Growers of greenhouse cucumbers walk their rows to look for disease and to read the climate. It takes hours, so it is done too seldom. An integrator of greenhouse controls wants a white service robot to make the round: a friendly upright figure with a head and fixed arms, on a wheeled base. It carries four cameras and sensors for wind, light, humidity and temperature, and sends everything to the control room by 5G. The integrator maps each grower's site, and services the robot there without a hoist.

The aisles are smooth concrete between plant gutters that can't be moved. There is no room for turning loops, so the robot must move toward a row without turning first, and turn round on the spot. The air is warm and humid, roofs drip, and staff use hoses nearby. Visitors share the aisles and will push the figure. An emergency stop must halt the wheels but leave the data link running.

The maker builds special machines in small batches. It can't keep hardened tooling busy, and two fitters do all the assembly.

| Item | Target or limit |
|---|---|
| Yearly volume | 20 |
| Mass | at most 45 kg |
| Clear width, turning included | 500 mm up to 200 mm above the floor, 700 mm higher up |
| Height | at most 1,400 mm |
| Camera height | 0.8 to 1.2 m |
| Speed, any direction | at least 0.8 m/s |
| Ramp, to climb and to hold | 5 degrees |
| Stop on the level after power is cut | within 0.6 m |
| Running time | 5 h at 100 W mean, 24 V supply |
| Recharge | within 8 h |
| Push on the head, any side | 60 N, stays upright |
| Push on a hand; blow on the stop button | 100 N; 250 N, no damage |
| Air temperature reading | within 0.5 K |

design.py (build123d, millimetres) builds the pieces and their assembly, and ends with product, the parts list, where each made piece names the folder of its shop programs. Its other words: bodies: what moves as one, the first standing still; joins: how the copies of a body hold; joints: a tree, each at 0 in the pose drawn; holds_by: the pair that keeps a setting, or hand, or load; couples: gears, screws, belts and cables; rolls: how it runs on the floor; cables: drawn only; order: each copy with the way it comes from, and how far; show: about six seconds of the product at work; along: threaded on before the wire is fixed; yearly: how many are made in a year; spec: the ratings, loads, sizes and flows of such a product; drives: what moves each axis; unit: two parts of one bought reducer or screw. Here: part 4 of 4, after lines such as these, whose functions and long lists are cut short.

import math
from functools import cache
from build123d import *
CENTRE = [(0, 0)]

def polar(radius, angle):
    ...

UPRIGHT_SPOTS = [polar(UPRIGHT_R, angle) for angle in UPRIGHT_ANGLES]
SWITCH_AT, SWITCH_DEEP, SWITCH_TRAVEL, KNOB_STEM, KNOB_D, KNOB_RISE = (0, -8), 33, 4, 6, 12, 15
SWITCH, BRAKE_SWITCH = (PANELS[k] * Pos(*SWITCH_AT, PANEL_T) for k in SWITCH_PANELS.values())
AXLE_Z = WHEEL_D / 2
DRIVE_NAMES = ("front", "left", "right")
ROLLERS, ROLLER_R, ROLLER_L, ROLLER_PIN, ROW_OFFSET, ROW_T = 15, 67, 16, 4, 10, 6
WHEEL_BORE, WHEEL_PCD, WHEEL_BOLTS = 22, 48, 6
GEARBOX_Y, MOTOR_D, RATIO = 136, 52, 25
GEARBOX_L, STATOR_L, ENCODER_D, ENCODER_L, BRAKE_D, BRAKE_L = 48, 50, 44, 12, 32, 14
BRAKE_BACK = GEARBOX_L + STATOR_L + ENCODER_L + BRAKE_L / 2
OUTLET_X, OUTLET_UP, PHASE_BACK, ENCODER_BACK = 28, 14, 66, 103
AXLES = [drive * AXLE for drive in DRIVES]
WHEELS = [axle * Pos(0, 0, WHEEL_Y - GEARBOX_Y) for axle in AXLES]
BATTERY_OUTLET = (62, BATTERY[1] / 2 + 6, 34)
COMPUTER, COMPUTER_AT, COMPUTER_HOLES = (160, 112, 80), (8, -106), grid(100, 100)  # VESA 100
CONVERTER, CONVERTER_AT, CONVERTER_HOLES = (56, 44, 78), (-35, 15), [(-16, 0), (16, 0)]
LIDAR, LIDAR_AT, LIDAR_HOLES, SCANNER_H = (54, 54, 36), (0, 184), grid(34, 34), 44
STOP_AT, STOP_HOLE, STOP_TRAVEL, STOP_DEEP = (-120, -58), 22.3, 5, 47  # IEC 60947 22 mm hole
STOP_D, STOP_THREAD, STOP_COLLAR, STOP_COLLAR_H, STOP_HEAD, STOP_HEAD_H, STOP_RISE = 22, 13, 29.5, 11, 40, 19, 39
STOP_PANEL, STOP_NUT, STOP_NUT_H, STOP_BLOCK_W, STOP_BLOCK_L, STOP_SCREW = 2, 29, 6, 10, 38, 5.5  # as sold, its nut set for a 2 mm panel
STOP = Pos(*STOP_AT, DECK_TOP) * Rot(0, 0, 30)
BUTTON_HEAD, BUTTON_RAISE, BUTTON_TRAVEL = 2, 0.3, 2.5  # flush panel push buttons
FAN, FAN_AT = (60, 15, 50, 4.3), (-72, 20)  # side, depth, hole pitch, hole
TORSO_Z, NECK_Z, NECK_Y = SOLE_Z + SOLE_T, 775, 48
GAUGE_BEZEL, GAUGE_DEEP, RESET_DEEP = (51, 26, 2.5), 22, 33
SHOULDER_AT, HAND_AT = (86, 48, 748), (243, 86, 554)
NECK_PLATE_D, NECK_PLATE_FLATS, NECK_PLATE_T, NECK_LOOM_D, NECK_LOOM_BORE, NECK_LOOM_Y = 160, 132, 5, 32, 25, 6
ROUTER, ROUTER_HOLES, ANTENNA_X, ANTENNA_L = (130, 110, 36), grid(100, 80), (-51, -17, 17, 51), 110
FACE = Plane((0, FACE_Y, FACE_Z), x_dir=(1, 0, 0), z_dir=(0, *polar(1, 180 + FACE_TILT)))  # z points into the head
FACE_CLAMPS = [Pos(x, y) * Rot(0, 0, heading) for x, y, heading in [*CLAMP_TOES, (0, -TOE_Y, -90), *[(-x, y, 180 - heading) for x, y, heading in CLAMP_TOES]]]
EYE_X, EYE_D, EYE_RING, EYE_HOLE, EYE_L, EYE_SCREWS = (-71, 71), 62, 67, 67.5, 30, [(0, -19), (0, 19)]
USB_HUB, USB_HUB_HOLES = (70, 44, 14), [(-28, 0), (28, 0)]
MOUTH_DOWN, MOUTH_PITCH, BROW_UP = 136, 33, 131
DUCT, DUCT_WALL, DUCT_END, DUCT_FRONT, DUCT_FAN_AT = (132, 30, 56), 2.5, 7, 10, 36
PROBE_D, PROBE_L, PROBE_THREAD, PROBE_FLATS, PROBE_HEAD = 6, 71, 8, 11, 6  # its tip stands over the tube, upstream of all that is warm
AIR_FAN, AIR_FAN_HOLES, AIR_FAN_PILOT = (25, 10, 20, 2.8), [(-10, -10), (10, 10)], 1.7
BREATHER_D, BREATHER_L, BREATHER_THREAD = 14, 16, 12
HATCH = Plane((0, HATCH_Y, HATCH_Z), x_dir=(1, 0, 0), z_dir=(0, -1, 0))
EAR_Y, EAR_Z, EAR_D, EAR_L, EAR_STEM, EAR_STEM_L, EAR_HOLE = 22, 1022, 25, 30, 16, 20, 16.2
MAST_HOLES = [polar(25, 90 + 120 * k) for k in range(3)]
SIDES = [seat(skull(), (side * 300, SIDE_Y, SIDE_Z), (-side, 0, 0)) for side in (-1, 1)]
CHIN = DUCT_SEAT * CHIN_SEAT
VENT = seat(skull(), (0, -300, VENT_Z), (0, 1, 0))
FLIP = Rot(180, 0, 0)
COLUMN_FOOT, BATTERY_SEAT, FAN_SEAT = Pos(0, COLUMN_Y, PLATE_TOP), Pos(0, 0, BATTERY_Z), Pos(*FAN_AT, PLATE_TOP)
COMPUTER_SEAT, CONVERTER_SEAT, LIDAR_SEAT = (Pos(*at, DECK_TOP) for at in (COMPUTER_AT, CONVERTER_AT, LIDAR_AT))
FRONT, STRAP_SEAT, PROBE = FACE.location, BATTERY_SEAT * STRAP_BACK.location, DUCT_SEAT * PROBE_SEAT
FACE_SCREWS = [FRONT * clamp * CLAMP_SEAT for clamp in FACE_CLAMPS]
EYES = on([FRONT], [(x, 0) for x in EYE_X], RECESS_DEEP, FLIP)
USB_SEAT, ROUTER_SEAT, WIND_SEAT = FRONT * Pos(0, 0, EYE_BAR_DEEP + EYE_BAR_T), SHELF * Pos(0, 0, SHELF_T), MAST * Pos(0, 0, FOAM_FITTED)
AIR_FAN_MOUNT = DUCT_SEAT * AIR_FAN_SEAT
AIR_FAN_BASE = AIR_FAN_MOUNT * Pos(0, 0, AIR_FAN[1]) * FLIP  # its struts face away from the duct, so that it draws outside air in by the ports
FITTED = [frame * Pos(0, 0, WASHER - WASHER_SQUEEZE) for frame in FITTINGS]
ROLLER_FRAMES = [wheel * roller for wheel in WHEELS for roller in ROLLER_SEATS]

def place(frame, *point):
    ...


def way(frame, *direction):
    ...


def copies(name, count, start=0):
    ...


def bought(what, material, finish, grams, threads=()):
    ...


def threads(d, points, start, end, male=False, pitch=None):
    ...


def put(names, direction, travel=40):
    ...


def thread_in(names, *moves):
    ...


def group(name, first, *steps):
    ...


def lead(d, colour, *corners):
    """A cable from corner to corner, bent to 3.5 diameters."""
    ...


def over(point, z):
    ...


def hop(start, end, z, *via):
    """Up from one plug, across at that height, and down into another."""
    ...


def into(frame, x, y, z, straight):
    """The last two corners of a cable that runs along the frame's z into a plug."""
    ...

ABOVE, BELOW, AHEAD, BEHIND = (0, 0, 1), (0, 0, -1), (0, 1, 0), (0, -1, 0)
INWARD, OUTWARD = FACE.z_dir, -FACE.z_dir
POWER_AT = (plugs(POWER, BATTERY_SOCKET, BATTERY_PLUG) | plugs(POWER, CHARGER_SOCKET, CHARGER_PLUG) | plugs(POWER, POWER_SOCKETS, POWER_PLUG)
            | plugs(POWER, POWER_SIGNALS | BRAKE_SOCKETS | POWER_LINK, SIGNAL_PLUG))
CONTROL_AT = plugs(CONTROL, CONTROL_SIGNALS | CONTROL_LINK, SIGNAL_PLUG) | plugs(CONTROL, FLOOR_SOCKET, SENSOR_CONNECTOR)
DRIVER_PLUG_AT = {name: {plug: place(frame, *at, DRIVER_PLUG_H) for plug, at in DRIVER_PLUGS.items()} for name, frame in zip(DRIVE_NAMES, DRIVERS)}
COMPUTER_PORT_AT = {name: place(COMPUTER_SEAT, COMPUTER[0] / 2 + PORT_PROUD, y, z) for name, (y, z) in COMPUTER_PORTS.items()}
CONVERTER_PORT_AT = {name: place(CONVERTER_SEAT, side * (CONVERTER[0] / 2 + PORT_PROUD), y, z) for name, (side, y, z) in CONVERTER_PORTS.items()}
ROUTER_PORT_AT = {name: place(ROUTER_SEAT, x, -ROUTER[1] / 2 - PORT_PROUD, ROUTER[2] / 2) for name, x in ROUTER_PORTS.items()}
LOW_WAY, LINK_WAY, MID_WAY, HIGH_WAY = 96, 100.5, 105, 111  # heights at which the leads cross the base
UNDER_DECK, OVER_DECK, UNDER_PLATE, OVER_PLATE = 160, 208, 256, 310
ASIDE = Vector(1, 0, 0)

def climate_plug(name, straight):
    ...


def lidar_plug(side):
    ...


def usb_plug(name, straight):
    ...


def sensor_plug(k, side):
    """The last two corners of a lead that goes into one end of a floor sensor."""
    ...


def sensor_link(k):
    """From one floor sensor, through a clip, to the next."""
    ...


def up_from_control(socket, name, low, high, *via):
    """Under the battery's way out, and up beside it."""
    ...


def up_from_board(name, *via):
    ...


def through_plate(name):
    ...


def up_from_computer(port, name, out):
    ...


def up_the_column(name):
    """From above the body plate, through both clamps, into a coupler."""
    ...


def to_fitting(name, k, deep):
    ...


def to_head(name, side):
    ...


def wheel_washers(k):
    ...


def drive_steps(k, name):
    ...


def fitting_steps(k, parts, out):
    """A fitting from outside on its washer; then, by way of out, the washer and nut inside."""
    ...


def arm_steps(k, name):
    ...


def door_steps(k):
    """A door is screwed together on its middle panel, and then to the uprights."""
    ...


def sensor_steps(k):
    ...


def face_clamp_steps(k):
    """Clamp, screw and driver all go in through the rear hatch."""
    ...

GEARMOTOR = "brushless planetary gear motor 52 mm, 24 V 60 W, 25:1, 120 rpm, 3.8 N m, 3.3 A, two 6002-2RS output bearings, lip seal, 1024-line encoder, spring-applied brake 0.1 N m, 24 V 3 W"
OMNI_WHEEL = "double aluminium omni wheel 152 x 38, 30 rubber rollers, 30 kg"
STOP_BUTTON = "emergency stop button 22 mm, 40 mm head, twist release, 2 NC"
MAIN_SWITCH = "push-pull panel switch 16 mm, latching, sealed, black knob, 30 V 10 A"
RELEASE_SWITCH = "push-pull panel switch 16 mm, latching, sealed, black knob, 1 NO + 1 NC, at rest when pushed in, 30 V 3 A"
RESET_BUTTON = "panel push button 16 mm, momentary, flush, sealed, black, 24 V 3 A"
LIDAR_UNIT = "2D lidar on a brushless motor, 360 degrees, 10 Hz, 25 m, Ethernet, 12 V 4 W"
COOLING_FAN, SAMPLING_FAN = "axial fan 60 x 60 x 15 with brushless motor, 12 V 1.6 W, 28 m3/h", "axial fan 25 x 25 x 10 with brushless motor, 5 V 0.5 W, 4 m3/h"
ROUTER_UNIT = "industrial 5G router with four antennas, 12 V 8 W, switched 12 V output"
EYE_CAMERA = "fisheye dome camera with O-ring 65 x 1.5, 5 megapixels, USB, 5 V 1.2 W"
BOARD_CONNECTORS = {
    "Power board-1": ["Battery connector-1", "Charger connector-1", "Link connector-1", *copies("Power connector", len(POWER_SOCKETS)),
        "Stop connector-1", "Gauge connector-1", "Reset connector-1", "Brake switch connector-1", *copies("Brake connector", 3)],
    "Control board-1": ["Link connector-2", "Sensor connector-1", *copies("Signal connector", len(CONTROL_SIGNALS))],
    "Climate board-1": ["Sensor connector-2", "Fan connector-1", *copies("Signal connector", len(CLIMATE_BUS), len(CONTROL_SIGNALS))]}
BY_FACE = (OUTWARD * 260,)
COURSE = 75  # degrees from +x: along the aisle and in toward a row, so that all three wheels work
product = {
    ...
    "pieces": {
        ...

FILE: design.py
        "Motor stator": bought(GEARMOTOR, "steel and copper", "black paint", 460), "Motor rotor": bought(GEARMOTOR, "steel", "steel", 160),
        "Motor encoder": bought(GEARMOTOR, "PA6", "black plastic", 30), "Motor brake": bought(GEARMOTOR, "steel and copper", "black paint", 60),
        "Omni wheel": bought(OMNI_WHEEL, "aluminium", "aluminium", 560), "Roller": bought(OMNI_WHEEL, "polyurethane on a brass bush", "black rubber", 8),
        "Motor driver": bought("brushless servo driver 24 V, 10 A, 20 A peak, CAN, encoder input, coasts when unpowered", "aluminium", "dark grey paint", 110),
        "Power connector": bought("XT30 socket and plug, keyed, 15 A, 30 A peak", "PA6", "yellow plastic", 2.5),
        "Battery connector": bought("XT60 socket and plug, keyed, 30 A, 60 A peak", "PA6", "yellow plastic", 7),
        "Charger connector": bought("JST VH socket and plug, 3 poles, keyed, 10 A", "PA6", "white plastic", 1.5),
        **{f"{name} connector": bought(f"JST XH socket and plug, {poles} poles, keyed, 3 A", "PA6", "white plastic", 0.2 * poles) for name, poles in (("Brake", 2), ("Fan", 2), ("Signal", 4), ("Link", 10), ("Reset", 3), ("Gauge", 5), ("Brake switch", 6), ("Stop", 7))},
        "Sensor connector": bought("JST PH socket and plug, 4 poles, keyed, 2 A", "PA6", "white plastic", 0.5),
        "Floor sensor": bought("3D time-of-flight sensor, 120 x 65 degrees, range 2 m, 30 Hz, IP65, CAN in and out, 5 V 0.8 W", "PC", "black plastic", 22),
        "Battery": bought("lithium battery pack 24 V 25 Ah, with protection board and thermistor, 30 A", "lithium cells in a plastic case", "#23406e plastic", 4600),
        "Battery pad": bought("self-adhesive foam tape 50 x 3, 180 long", "foam", "black rubber", 4),
        "Side pad": bought("self-adhesive foam tape 50 x 3, 9 long", "foam", "black rubber", 0.2),
        "Main switch": bought(MAIN_SWITCH, "stainless steel", "stainless steel", 18, threads(16, CENTRE, 0, -15, True, 1)),
        "Main switch knob": bought(MAIN_SWITCH, "PA6", "black plastic", 2),
        "Brake switch": bought(RELEASE_SWITCH, "stainless steel", "stainless steel", 18, threads(16, CENTRE, 0, -15, True, 1)),
        "Brake switch knob": bought(RELEASE_SWITCH, "PA6", "black plastic", 2),
        "Stop button body": bought(STOP_BUTTON, "PA6", "black plastic", 14, threads(STOP_D, CENTRE, -STOP_THREAD, -0.5, True, 1.5)),
        "Stop button head": bought(STOP_BUTTON, "PA6", "#c4161c plastic", 14),
        "Stop button nut": bought(STOP_BUTTON, "PA6", "grey plastic", 4, threads(STOP_D, CENTRE, -STOP_PANEL - STOP_NUT_H, -STOP_PANEL, pitch=1.5)),
        "Stop button contacts": bought(STOP_BUTTON, "PA6", "grey plastic", 28),
        "Computer": bought("fanless industrial computer, 12 V 35 W, two LAN ports, USB-C giving 5 V 3 A, CAN, powered RS-485", "aluminium", "black paint", 1700, threads(4, COMPUTER_HOLES, 0, 8)),
        "Converter": bought("DC-DC converter 24 V to 12 V 100 W, three fused outputs, cuts out under 22.5 V", "aluminium", "light grey paint", 360, threads(4, CONVERTER_HOLES, 0, 8)),
        "Lidar base": bought(LIDAR_UNIT, "aluminium", "light grey paint", 190, threads(3, LIDAR_HOLES, 0, 6)), "Lidar rotor": bought(LIDAR_UNIT, "steel", "steel", 20),
        "Lidar scanner": bought(LIDAR_UNIT, "PC", "black plastic", 40),
        "Cooling fan frame": bought(COOLING_FAN, "PBT", "black plastic", 24), "Cooling fan rotor": bought(COOLING_FAN, "PBT", "dark grey plastic", 17),
        "Air fan frame": bought(SAMPLING_FAN, "PBT", "black plastic", 4), "Air fan rotor": bought(SAMPLING_FAN, "PBT", "dark grey plastic", 3),
        "Router": bought(ROUTER_UNIT, "aluminium", "dark grey paint", 530, threads(4, ROUTER_HOLES, 0, 8)), "Antenna": bought(ROUTER_UNIT, "PC", "black plastic", 14),
        "Battery gauge": bought("battery gauge 24 V 0.2 W, face 51 x 26, M16 stem", "ABS", "black plastic", 20, threads(16, CENTRE, 0, -GAUGE_DEEP, True, 1)),
        "Charging socket": bought("round charging socket 16 mm, 3 pins (plus, minus, drive inhibit), keyed, 7 A", "zinc", "black paint", 12, threads(16, CENTRE, 0, -14, True, 1)),
        "Reset button": bought(RESET_BUTTON, "aluminium", "black paint", 10, threads(16, CENTRE, 0, -15, True, 1)),
        "Reset button cap": bought(RESET_BUTTON, "aluminium", "black paint", 1.5),
        "Eye camera": bought(EYE_CAMERA, "ABS", "white plastic", 70, threads(3, EYE_SCREWS, -EYE_L, 6 - EYE_L)), "Eye dome": bought(EYE_CAMERA, "PC", "#08080a plastic", 25),
        "Eye seal": bought(EYE_CAMERA, "rubber EPDM", "black rubber", 0.4),
        "Ear camera": bought("barrel camera, 7 megapixels, USB, 5 V 1.2 W, M16 stem", "aluminium", "black paint", 45, threads(EAR_STEM, CENTRE, 0, -EAR_STEM_L, True, 1)),
        "USB hub": bought("USB 3 hub, 4 ports, USB-C uplink, 5 V 3 A", "aluminium", "dark grey paint", 70, threads(3, USB_HUB_HOLES, 0, 6)),
        "Breather": bought("breather cap M6 with a water-tight membrane", "acetal", "black plastic", 2.5, threads(6, CENTRE, 0, BREATHER_THREAD)),
        "Duct mesh": bought("self-adhesive vent strip 116 x 18, water-repellent mesh that passes air, IP54", "PET", "black plastic", 0.5),
        "Air probe": bought("humidity and temperature probe SHT45, 6 mm plastic stem with filter cap, M8 neck, I2C lead with plug, 3.3 V 1 mW", "PC", "white plastic", 6,
            threads(PROBE_THREAD, CENTRE, 0, -DUCT_END, True)),
        "Chin tube": bought("silicone sleeve 10 x 14, 20 long", "silicone", "white rubber", 1.7),
        "Wind sensor": bought("ultrasonic wind sensor with a cosine-corrected PAR light sensor in its cap, RS-485, 12 V 0.5 W", "ASA", "white plastic", 230, threads(4, MAST_HOLES, 0, 9)),
    },
    "bodies": {
        "frame": ["Floor plate-1"],
        **{f"{name} wheel": [f"{part}-{k + 1}" for part in ("Gearbox output", "Key", "Wheel hub", "Hub washer", "Lock washer", "Hub screw", "Omni wheel")]
           + wheel_washers(k) + copies("Wheel screw", WHEEL_BOLTS, WHEEL_BOLTS * k) for k, name in enumerate(DRIVE_NAMES)},
        **{f"{name} rotor": [f"Motor rotor-{k + 1}"] for k, name in enumerate(DRIVE_NAMES)},
        **{f"roller {k + 1}": [f"Roller-{k + 1}"] for k in range(len(ROLLER_FRAMES))},
        "lidar": ["Lidar rotor-1", "Lidar scanner-1"], "cooling fan": ["Cooling fan rotor-1"], "air fan": ["Air fan rotor-1"],
        "stop button": ["Stop button head-1"], "main switch": ["Main switch knob-1"], "brake switch": ["Brake switch knob-1"], "reset button": ["Reset button cap-1"],
    },
    "joins": [
        *[[dowel, f"Motor bracket-{k // 2 + 1}", "press"] for k, dowel in enumerate(copies("Dowel", 6))],
        *[[nut, "Battery tray-1", "press"] for nut in copies("Clinch nut", 2)],
        # only the sockets are soldered, but each is one piece with its plug
        *[[connector, board, "solder"] for board, connectors in BOARD_CONNECTORS.items() for connector in connectors],
        # the rivet nuts are pulled up into a bulge, which isn't drawn
        *[[nut, "Torso shell-1", "crimp"] for nut in copies("Rivet nut", 4)], *[[nut, "Head shell-1", "crimp"] for nut in copies("Neck nut", 4)],
        # the inserts are knurled, and melted in
        *[[insert, "Right arm-1" if k < 2 else "Left arm-1", "press"] for k, insert in enumerate(copies("Arm insert", 4))],
        *[[insert, "Air duct-1", "press"] for insert in [*copies("Duct insert", 4), "Probe insert-1"]], *[[insert, "Head shell-1", "press"] for insert in copies("Hatch insert", 2)],
        *[[insert, "Face bezel-1", "press"] for insert in copies("Face insert", len(FACE_CLAMPS))],
        ["Chin tube-1", "Air duct-1", "press"], *[[f"Clamp pad-{k + 1}", f"Face clamp-{k + 1}", "glue"] for k in range(len(FACE_CLAMPS))],
        ["Deck gland-1", "Deck-1", "snap"], ["Grommet-1", "Body plate-1", "snap"], ["Neck grommet-1", "Neck plate-1", "snap"], ["Vent grommet-1", "Head shell-1", "snap"],
        ["Battery pad-1", "Battery strap-1", "glue"], *[[pad, "Battery tray-1" if k < 2 else "Battery strap-1", "glue"] for k, pad in enumerate(copies("Side pad", 4))],
        *[[clip, "Body plate-1", "glue"] for clip in copies("Lead clip", 3)], ["Duct mesh-1", "Air duct-1", "glue"],
        ["Face panel-1", "Face bezel-1", "glue"],  # bedded in polyurethane sealant, which also fills the joint
        ["Right cap-1", "Head shell-1", "snap"], ["Left cap-1", "Head shell-1", "snap"],  # on a ring of butyl putty, which keeps water out
    ],
    "joints": [
        *[{"name": f"{name} {part}", "type": "hinge", "on": "frame", "moves": f"{name} {part}", "at": list(at.position), "axis": way(at, 0, 0, 1)}
            for part, frames in (("wheel", WHEELS), ("rotor", AXLES)) for name, at in zip(DRIVE_NAMES, frames)],
        *[{"name": f"roller {k + 1}", "type": "hinge", "on": f"{DRIVE_NAMES[k // (2 * ROLLERS)]} wheel", "moves": f"roller {k + 1}",
            "at": list(at.position), "axis": way(at, 0, 0, 1)} for k, at in enumerate(ROLLER_FRAMES)],
        *[{"name": name, "type": "hinge", "on": "frame", "moves": name, "at": list(at.position), "axis": way(at, 0, 0, 1)}
            for name, at in (("lidar", LIDAR_SEAT), ("cooling fan", FAN_SEAT), ("air fan", AIR_FAN_BASE))],
        # the stop button is released by a twist, and the reset button springs back inside its body
        *[{"name": name, "type": "slide", "on": "frame", "moves": name, "at": list(at.position), "axis": way(at, 0, 0, -1), "range": [0, travel], "holds_by": holder}
          for name, at, travel, holder in (
            ("stop button", STOP, STOP_TRAVEL, ["Stop button body-1", "Stop button head-1"]), ("main switch", SWITCH, SWITCH_TRAVEL, ["Main switch-1", "Main switch knob-1"]),
            ("brake switch", BRAKE_SWITCH * FLIP, SWITCH_TRAVEL, ["Brake switch-1", "Brake switch knob-1"]), ("reset button", FITTED[1], BUTTON_TRAVEL, "hand"))],
    ],
    "couples": [{"follows": f"{name} rotor", "drive": f"{name} wheel", "ratio": RATIO, "between": [f"Motor rotor-{k + 1}", f"Gearbox output-{k + 1}"], "unit": True}
        for k, name in enumerate(DRIVE_NAMES)],
    # 43 kg up 5 degrees at 0.5 m/s2 asks 3.1 N m of each rear wheel, or sideways 3.6 N m of the front one; top speed is 1.1 m/s.
    "drives": [
        *[{"joint": f"{name} wheel", "by": [f"Motor stator-{k + 1}", f"Motor rotor-{k + 1}"], "rated": 3.8, "peak": 8, "speed": 720, "brake": True} for k, name in enumerate(DRIVE_NAMES)],
        {"joint": "lidar", "by": ["Lidar base-1", "Lidar rotor-1"], "rated": 0.01, "peak": 0.02, "speed": 3600},
        {"joint": "cooling fan", "by": ["Cooling fan frame-1", "Cooling fan rotor-1"], "rated": 0.001, "peak": 0.002, "speed": 25200},
        {"joint": "air fan", "by": ["Air fan frame-1", "Air fan rotor-1"], "rated": 0.0001, "peak": 0.0002, "speed": 60000},
    ],
    "rolls": {"along": [*polar(1, COURSE), 0], "wheels": [[f"{name} wheel", *copies("Roller", 2 * ROLLERS, 2 * ROLLERS * k)] for k, name in enumerate(DRIVE_NAMES)]},
    # Rails. 24 V: the battery, 30 A, by an XT60 and a 30 A fuse to the power board; a 4 A charger reaches it by the socket, a diode and a 5 A fuse.
    #   24 V drive, 21 A peak: by a 25 A fuse and two 30 A relays in series. Each contact of the stop button breaks one relay's coil, and the second also the three brakes.
    #     A third relay is the latch: the reset button sets it, and only a stop contact, the main switch or the brake switch drops it. While it holds, the controller may stop
    #     and go on by itself: it charges the rail through 10 ohm, and closes the relays. It reads both contacts and the rail behind each relay, and won't start if one is stuck.
    #     The charger's plug ties the socket's third pin to minus, which holds both relays and the precharge off, and tells the controller.
    #   24 V for wheeling by hand, 0.4 A: the brake switch, pulled out, breaks the latch and opens the brakes straight from the battery, past main switch, stop button and controller.
    #     A knock on its knob can only close the brakes. The converter cuts out with a tenth of the charge left, which is six hours of this.
    #   12 V, by the main switch: the converter, 8 A, for computer (3.5 A with its USB), lidar, router and cooling fan; the computer's RS-485 port passes 0.5 A on to climate board and wind sensor.
    #   5 V, by the main switch: 1 A on the power board for control board and floor sensors, without which relays and brakes fall; 0.5 A on the climate board for its fan;
    #     the cameras take 1 A from the computer's USB-C port.
    # Each motor (3.3 A, 7 A peak) and its encoder hang on one driver, which takes the drive rail from the power board and CAN from the control board.
    #   Each brake (0.13 A) has a socket on the power board. Without current the motors coast and the brakes close.
    # The floor sensors hang in a chain on the control board's CAN; the lidar and the router go to the computer's LAN ports, the cameras to the hub, air probe and air fan to the climate board.
    #   On these two boards a lead fits only sockets with its own supply: floor sensors (5 V) and air probe (3.3 V) have PH plugs, the air fan (5 V) a two-pole XH, the buses four-pole XH.
    #   On the power board the leads of reset button, gauge, brake switch and stop button have XH plugs of 3, 5, 6 and 7 poles, and each fits only its own socket.
    "cables": [
        lead(6, "red", *[place(BATTERY_SEAT, *BATTERY_OUTLET) + Vector(AHEAD) * out for out in (0, 28)], (112, 136, 150), over(POWER_AT["battery"], 100), POWER_AT["battery"]),
        lead(5, "red", *into(SWITCH, 0, 0, -SWITCH_DEEP, -22)[::-1], (160, 20, 150), (196, 36, 150), over(POWER_AT["switch"], 100), POWER_AT["switch"]),
        lead(4, "yellow", POWER_AT["stop"], over(POWER_AT["stop"], 100), (96, 150, 130), (80, 160, 170), (-100, 160, 170),
            place(STOP, 0, 64, 8 - STOP_DEEP), place(STOP, 0, 19, 8 - STOP_DEEP)),
        lead(4, "blue", *into(BRAKE_SWITCH, 0, 0, -SWITCH_DEEP, -22)[::-1], (46, -150, MID_WAY), (46, -80, HIGH_WAY), over(POWER_AT["brake switch"], HIGH_WAY), POWER_AT["brake switch"]),
        lead(4, "grey", *hop(POWER_AT["link"], CONTROL_AT["link"], LINK_WAY, (20, -20))),
        *[lead(d, "black", place(axle, -OUTLET_X, OUTLET_UP, -back), over(DRIVER_PLUG_AT[name][plug], AXLE_Z + OUTLET_UP), DRIVER_PLUG_AT[name][plug])
          for name, axle in zip(DRIVE_NAMES, AXLES) for d, plug, back in ((5, "phases", PHASE_BACK), (4, "encoder", ENCODER_BACK))],
        *[lead(5, "red", *hop(POWER_AT[name], DRIVER_PLUG_AT[name]["supply"], z)) for name, z in zip(DRIVE_NAMES, (LOW_WAY, HIGH_WAY, HIGH_WAY))],
        *[lead(4, "grey", *hop(CONTROL_AT[name], DRIVER_PLUG_AT[name]["bus"], z)) for name, z in zip(DRIVE_NAMES, (HIGH_WAY, MID_WAY, LOW_WAY))],
        *[lead(2.5, "blue", *hop(place(axle, 0, BRAKE_D / 2, -BRAKE_BACK), POWER_AT[f"{name} brake"], MID_WAY)) for name, axle in zip(DRIVE_NAMES, AXLES)],
        lead(4, "black", *up_from_control("floor", "floor", 82, UNDER_DECK, (86, -160, 82), (92, -146, 120), (110, -124, UNDER_DECK)), (184, 94, 250), *sensor_plug(0, -1)),
        *[lead(4, "black", *sensor_link(k)) for k in range(3)],
        lead(4, "black", *up_from_control("computer", "can", 88, UNDER_DECK - 6, (78, -144, 88), (92, -132, 126), (102, -116, UNDER_DECK - 6)), COMPUTER_PORT_AT["can"] + ASIDE * 50, COMPUTER_PORT_AT["can"]),
        lead(5, "black", *up_from_board("converter"), CONVERTER_PORT_AT["input"] + ASIDE * 40, CONVERTER_PORT_AT["input"]),
        lead(5, "black", *up_from_board("charger", (152, 112, 136)), *through_plate("charger"), *up_the_column("charger")),
        *[lead(4, "black", *up_from_board(name), *through_plate(name), *up_the_column(name)) for name in ("gauge", "reset")],
        lead(5, "black", *to_fitting("charger", 0, 20)), lead(4, "black", *to_fitting("reset", 1, RESET_DEEP)), lead(4, "black", *to_fitting("gauge", 2, GAUGE_DEEP)),
        lead(5, "black", CONVERTER_PORT_AT["computer"], CONVERTER_PORT_AT["computer"] - ASIDE * 24, (-84, -172, 190),
            (20, -184, 190), (124, -166, 190), COMPUTER_PORT_AT["supply"] + ASIDE * 36, COMPUTER_PORT_AT["supply"]),
        lead(4, "orange", CONVERTER_PORT_AT["lidar"], CONVERTER_PORT_AT["lidar"] - ASIDE * 24, *lidar_plug(-1)),
        lead(5, "#d9a520", *lidar_plug(1)[::-1], (132, 120, 198), (120, 20, 198), COMPUTER_PORT_AT["lidar"] + ASIDE * 26, COMPUTER_PORT_AT["lidar"]),
        lead(4, "black", CONVERTER_PORT_AT["router"], CONVERTER_PORT_AT["router"] + ASIDE * 30,
            *through_plate("supply"), over(ROUTER_PORT_AT["supply"], 385), ROUTER_PORT_AT["supply"]),
        lead(5, "black", *up_from_computer("router", "lan", 56), over(ROUTER_PORT_AT["lan"], 385), ROUTER_PORT_AT["lan"]),
        lead(2.5, "black", place(FAN_SEAT, 0, FAN[0] / 2, 7), place(FAN_SEAT, 0, 50, 7), place(FAN_SEAT, 0, 50, 55), over(ROUTER_PORT_AT["fan"], 385), ROUTER_PORT_AT["fan"]),
        lead(5, "black", *up_from_computer("hub", "hub", 44), *up_the_column("hub")),
        lead(5, "black", *to_head("hub", -1), (-7, NECK_Y + NECK_LOOM_Y, 782), (-22, 30, 825), *usb_plug("uplink", 45)),
        lead(4, "grey", *up_from_computer("climate", "climate", 32), *up_the_column("climate")), lead(4, "grey", *to_head("climate", 1), *climate_plug("bus", 57)),
        *[lead(3.5, "black", *into(eye, 0, 0, -EYE_L - 6, -40)[::-1], *usb_plug(f"eye {k + 1}", 22)) for k, eye in enumerate(EYES)],
        *[lead(3.5, "black", *into(ear, 0, 0, -EAR_STEM_L, -40)[::-1], *usb_plug(f"ear {k + 1}", 36)) for k, ear in enumerate(FITTED[3:])],
        lead(4, "black", *into(WIND_SEAT, 0, 0, -10, -50)[::-1], (-27, -30, 920), *climate_plug("wind", 45)),
        lead(3, "grey", *into(PROBE, 0, 0, PROBE_HEAD, 14)[::-1], climate_plug("probe", 16)[0] - ASIDE * 39, *climate_plug("probe", 16)),
        lead(2.5, "black", place(AIR_FAN_MOUNT, 0, AIR_FAN[0] / 2, 5), place(AIR_FAN_MOUNT, 0, 55, 5), *climate_plug("fan", 22)),
    ],
    # For service: four screws free a door, on fuses and plugs, on a wheel, or at the rear on the battery. Unplugged at the power board, it slides out after two screws.
    # Four skirt screws free torso and head. For the drivers, the skirt pan comes off too, the deck's seven leads are unplugged behind the two boards' doors,
    # and the six deck screws come out through the body plate; the deck then lifts by its handles, and stands on its legs.
    # The face screws are driven through the rear hatch; the face comes out whole, with cameras and hub, and bares the duct, which the four ports hold.
    "order": [
        {"put": ["Floor plate-1"]},
        *[step for k, name in enumerate(DRIVE_NAMES) for step in drive_steps(k, name)],
        put(copies("Bracket screw", 12), BELOW, 60), put(copies("Skid", 3), BELOW), put(copies("Skid screw", 3), BELOW, 60),
        put("Ballast plate-1", BELOW), put(copies("Ballast screw", 3), BELOW, 60),
        put(copies("Motor driver", 3), ABOVE, 120), put(copies("Driver screw", 6), ABOVE, 120), put(copies("Standoff", 8), ABOVE, 120),
        *[step for board in ("Power board-1", "Control board-1") for step in (group(board[:-2], board, put(BOARD_CONNECTORS[board], ABOVE)), put("@" + board[:-2], ABOVE, 120))],
        put(copies("Board screw", 8), ABOVE, 120),
        group("tray", "Battery tray-1", put(copies("Clinch nut", 2), AHEAD), put(copies("Side pad", 2), ABOVE)),
        put("@tray", ABOVE, 60), put(copies("Tray screw", 6), ABOVE, 60),
        put(copies("Upright", len(UPRIGHT_SPOTS)), ABOVE, 150), put(copies("Floor screw", len(UPRIGHT_SPOTS)), BELOW, 60),
        group("deck", "Deck-1", put("Deck gland-1", ABOVE), put(["Stop button body-1", "Stop button head-1"], ABOVE), put("Stop button nut-1", BELOW), put("Stop button contacts-1", BELOW),
              put(copies("Handle", 2), ABOVE), put(copies("Handle screw", 4), BELOW, 60), put(copies("Deck leg", 4), BELOW, 60), put(copies("Leg screw", 4), ABOVE, 60),
              put(["Computer-1", "Converter-1"], ABOVE, 60), put(copies("Unit screw", 6), BELOW, 70),
              put(["Lidar base-1", "Lidar rotor-1", "Lidar scanner-1"], ABOVE, 100), put(copies("Lidar screw", 4), BELOW, 70),
              put(copies("Load post", 3), ABOVE, 100), put(copies("Post screw", 3), BELOW, 70), put(copies("Rim post", 3), ABOVE, 100), put(copies("Rim screw", 3), BELOW, 70)),
        put("@deck", ABOVE, 70),
        group("router", "Router shelf-1", put(["Router-1", *copies("Antenna", 4)], AHEAD), put(copies("Router screw", 4), BEHIND)),
        group("frame", "Body plate-1", put(copies("Sensor mount", 4), BELOW), put(copies("Mount screw", 8), ABOVE), *[step for k in range(4) for step in sensor_steps(k)],
              put(copies("Lead clip", 3), BELOW), put("Grommet-1", ABOVE), put(["Cooling fan frame-1", "Cooling fan rotor-1"], ABOVE),
              put(copies("Fan washer", 4), ABOVE), put(copies("Fan screw", 4), ABOVE),
              put("Column-1", ABOVE), put(copies("Column screw", 4), BELOW), put("Slot nut-1", ABOVE, 260),
              put("Slot nut-2", ABOVE, 120), put("@router", AHEAD, 220), put(copies("Shelf screw", 2), AHEAD, 220),
              put("Slot nut-3", ABOVE, 230), put("Slot nut-4", ABOVE, 200), put(copies("Cable clip", 2), BEHIND, 220), put(copies("Clip screw", 2), BEHIND, 220),
              group("plugs", "Plug plate-1", put(copies("Lead coupler", 5), ABOVE, 60), put(copies("Coupler nut", 5), BELOW, 60)),
              put("@plugs", ABOVE, 120), put(copies("Plug plate screw", 4), ABOVE, 100)),
        put("@frame", ABOVE, 60), put(copies("Post screw", 3, 3), (0, 0, 1), 60), put(copies("Rim screw", 3, 3), ABOVE, 60), put(copies("Deck screw", len(UPRIGHT_SPOTS)), ABOVE, 130),

        group("strap", "Battery strap-1", put("Battery pad-1", BELOW, 100), put(copies("Side pad", 2, 2), BELOW, 80)), group("pack", "Battery-1", put("@strap", ABOVE, 100)),
        put("@pack", BEHIND, 370), put(copies("Strap screw", 2), BEHIND, 120), *[step for k in range(len(UPRIGHT_SPOTS)) for step in door_steps(k)],
        put(copies("Guide screw", 4), ABOVE), put("Skirt pan-1", ABOVE, 380), put(copies("Pan washer", 4), ABOVE, 380), put(copies("Pan screw", 4), ABOVE, 380),
        put(copies("Skirt spacer", 4), ABOVE, 380), put("Sole plate-1", ABOVE, 360),
        group("Climate board", "Climate board-1", put(BOARD_CONNECTORS["Climate board-1"], INWARD)),
        group("duct", "Air duct-1", put(copies("Duct insert", 4), INWARD, 60), put("Duct mesh-1", INWARD), put("Probe insert-1", (-1, 0, 0)), put("Air probe-1", (-1, 0, 0), 80),
              put(["Air fan frame-1", "Air fan rotor-1"], (1, 0, 0)), put(copies("Air fan screw", 2), (1, 0, 0)), put("@Climate board", INWARD), put(copies("Duct screw", 2), INWARD)),
        group("eyes", "Eye bar-1", put("USB hub-1", INWARD), put(copies("USB hub screw", 2), OUTWARD),
              *[put([f"Eye camera-{k}", f"Eye dome-{k}", f"Eye seal-{k}"], OUTWARD) for k in (1, 2)], put(copies("Eye screw", 4), INWARD)),
        group("face", "Face bezel-1", *[put(f"Face insert-{k + 1}", way(at, 0, 0, 1)) for k, at in enumerate(FACE_SCREWS)],
              put("Face gasket-1", INWARD, 60), put("@eyes", INWARD, 80), put(copies("Eye bar screw", 4), INWARD), put("Face panel-1", OUTWARD, 100)),
        *[group(f"clamp {k + 1}", f"Face clamp-{k + 1}", put(f"Clamp pad-{k + 1}", OUTWARD)) for k in range(len(FACE_CLAMPS))],
        group("hatch", "Rear hatch-1", put("Hatch gasket-1", AHEAD)),
        group("head", "Head shell-1", put(copies("Hatch insert", 2), BEHIND), put(copies("Neck nut", 4), BELOW), put("Mast gasket-1", ABOVE), put(copies("Stop washer", 3), ABOVE),
              put("Wind sensor-1", ABOVE), put(copies("Mast washer", 3), BELOW, 380), put(copies("Mast screw", 3), BELOW, 380),
              *fitting_steps(3, "Ear camera-1", BY_FACE), *fitting_steps(4, "Ear camera-2", BY_FACE), put("Vent grommet-1", way(VENT, 0, 0, 1), 100),
              put("Left cap-1", way(SIDES[0], 0, 0, 1)), put("Right cap-1", way(SIDES[1], 0, 0, 1)),
              thread_in(copies("Port washer", 4), INWARD * 30, FACE.y_dir * MOUTH_DOWN, *BY_FACE), thread_in("@duct", INWARD * 10, FACE.y_dir * MOUTH_DOWN, *BY_FACE),
              *[thread_in(part, INWARD * 20, FACE.y_dir * -BROW_UP, *BY_FACE) for part in ("Port washer-5", "Breather-1")], put(copies("Air port", 5), OUTWARD, 60),
              put("Chin tube-1", way(CHIN, 0, 0, 1)), put("@face", OUTWARD, 160), *[step for k in range(len(FACE_CLAMPS)) for step in face_clamp_steps(k)],
              put("@hatch", BEHIND, 140), put(copies("Hatch screw", 2), BEHIND, 140)),
        group("neck", "Neck plate-1", put("Neck grommet-1", ABOVE)),
        group("figure", "Torso shell-1", put(copies("Rivet nut", 4), BELOW), *arm_steps(0, "Right arm"),
              *arm_steps(1, "Left arm"), *fitting_steps(2, "Battery gauge-1", [(0, 60, 0), (0, 0, -140)]),
              *fitting_steps(0, "Charging socket-1", [(20, 60, 0), (0, 0, -140)]), *fitting_steps(1, ["Reset button-1", "Reset button cap-1"], [(-20, 60, 0), (0, 0, -140)]),
              put("Neck gasket-1", ABOVE), put("@head", ABOVE, 60), put("@neck", BELOW, 470), put(copies("Neck screw", 4), BELOW, 490)),
        put("@figure", ABOVE, 350), put(copies("Skirt washer", 4), BELOW, 200), put(copies("Skirt screw", 4), BELOW, 200),
    ],
    "show": [
        {"move": {"lidar": 720}, "seconds": 0.8, "steady": True},
        {"move": {"roll": 600, "lidar": 2700, "cooling fan": 2160}, "seconds": 2.2},
        {"move": {"lidar": 3420, "cooling fan": 2880, "air fan": 1440}, "seconds": 0.8, "steady": True},
        {"move": {"roll": 0, "lidar": 5400, "cooling fan": 5040}, "seconds": 2.2},
    ],
    "spec": {
        "grams": 43000,
        "volts": 24, "watts": 100, "run_hours": 5,
        "loads": [  # pushes that would tip it over, a blow on the stop button, and the drives' peak torque
            {"on": "Head shell-1", "newtons": 60, "way": list(AHEAD), "at": list(HATCH.origin)},
            {"on": "Head shell-1", "newtons": 60, "way": list(BEHIND), "at": list(place(FRONT, 0, BROW_UP - 15, 0))},
            {"on": "Right arm-1", "newtons": 100, "way": list(AHEAD), "at": list(HAND_AT)},
            {"on": "Stop button body-1", "newtons": 250, "way": list(BELOW), "at": list(STOP.position)},
            {"joint": "front wheel", "newton_metres": 8}],
    },
}
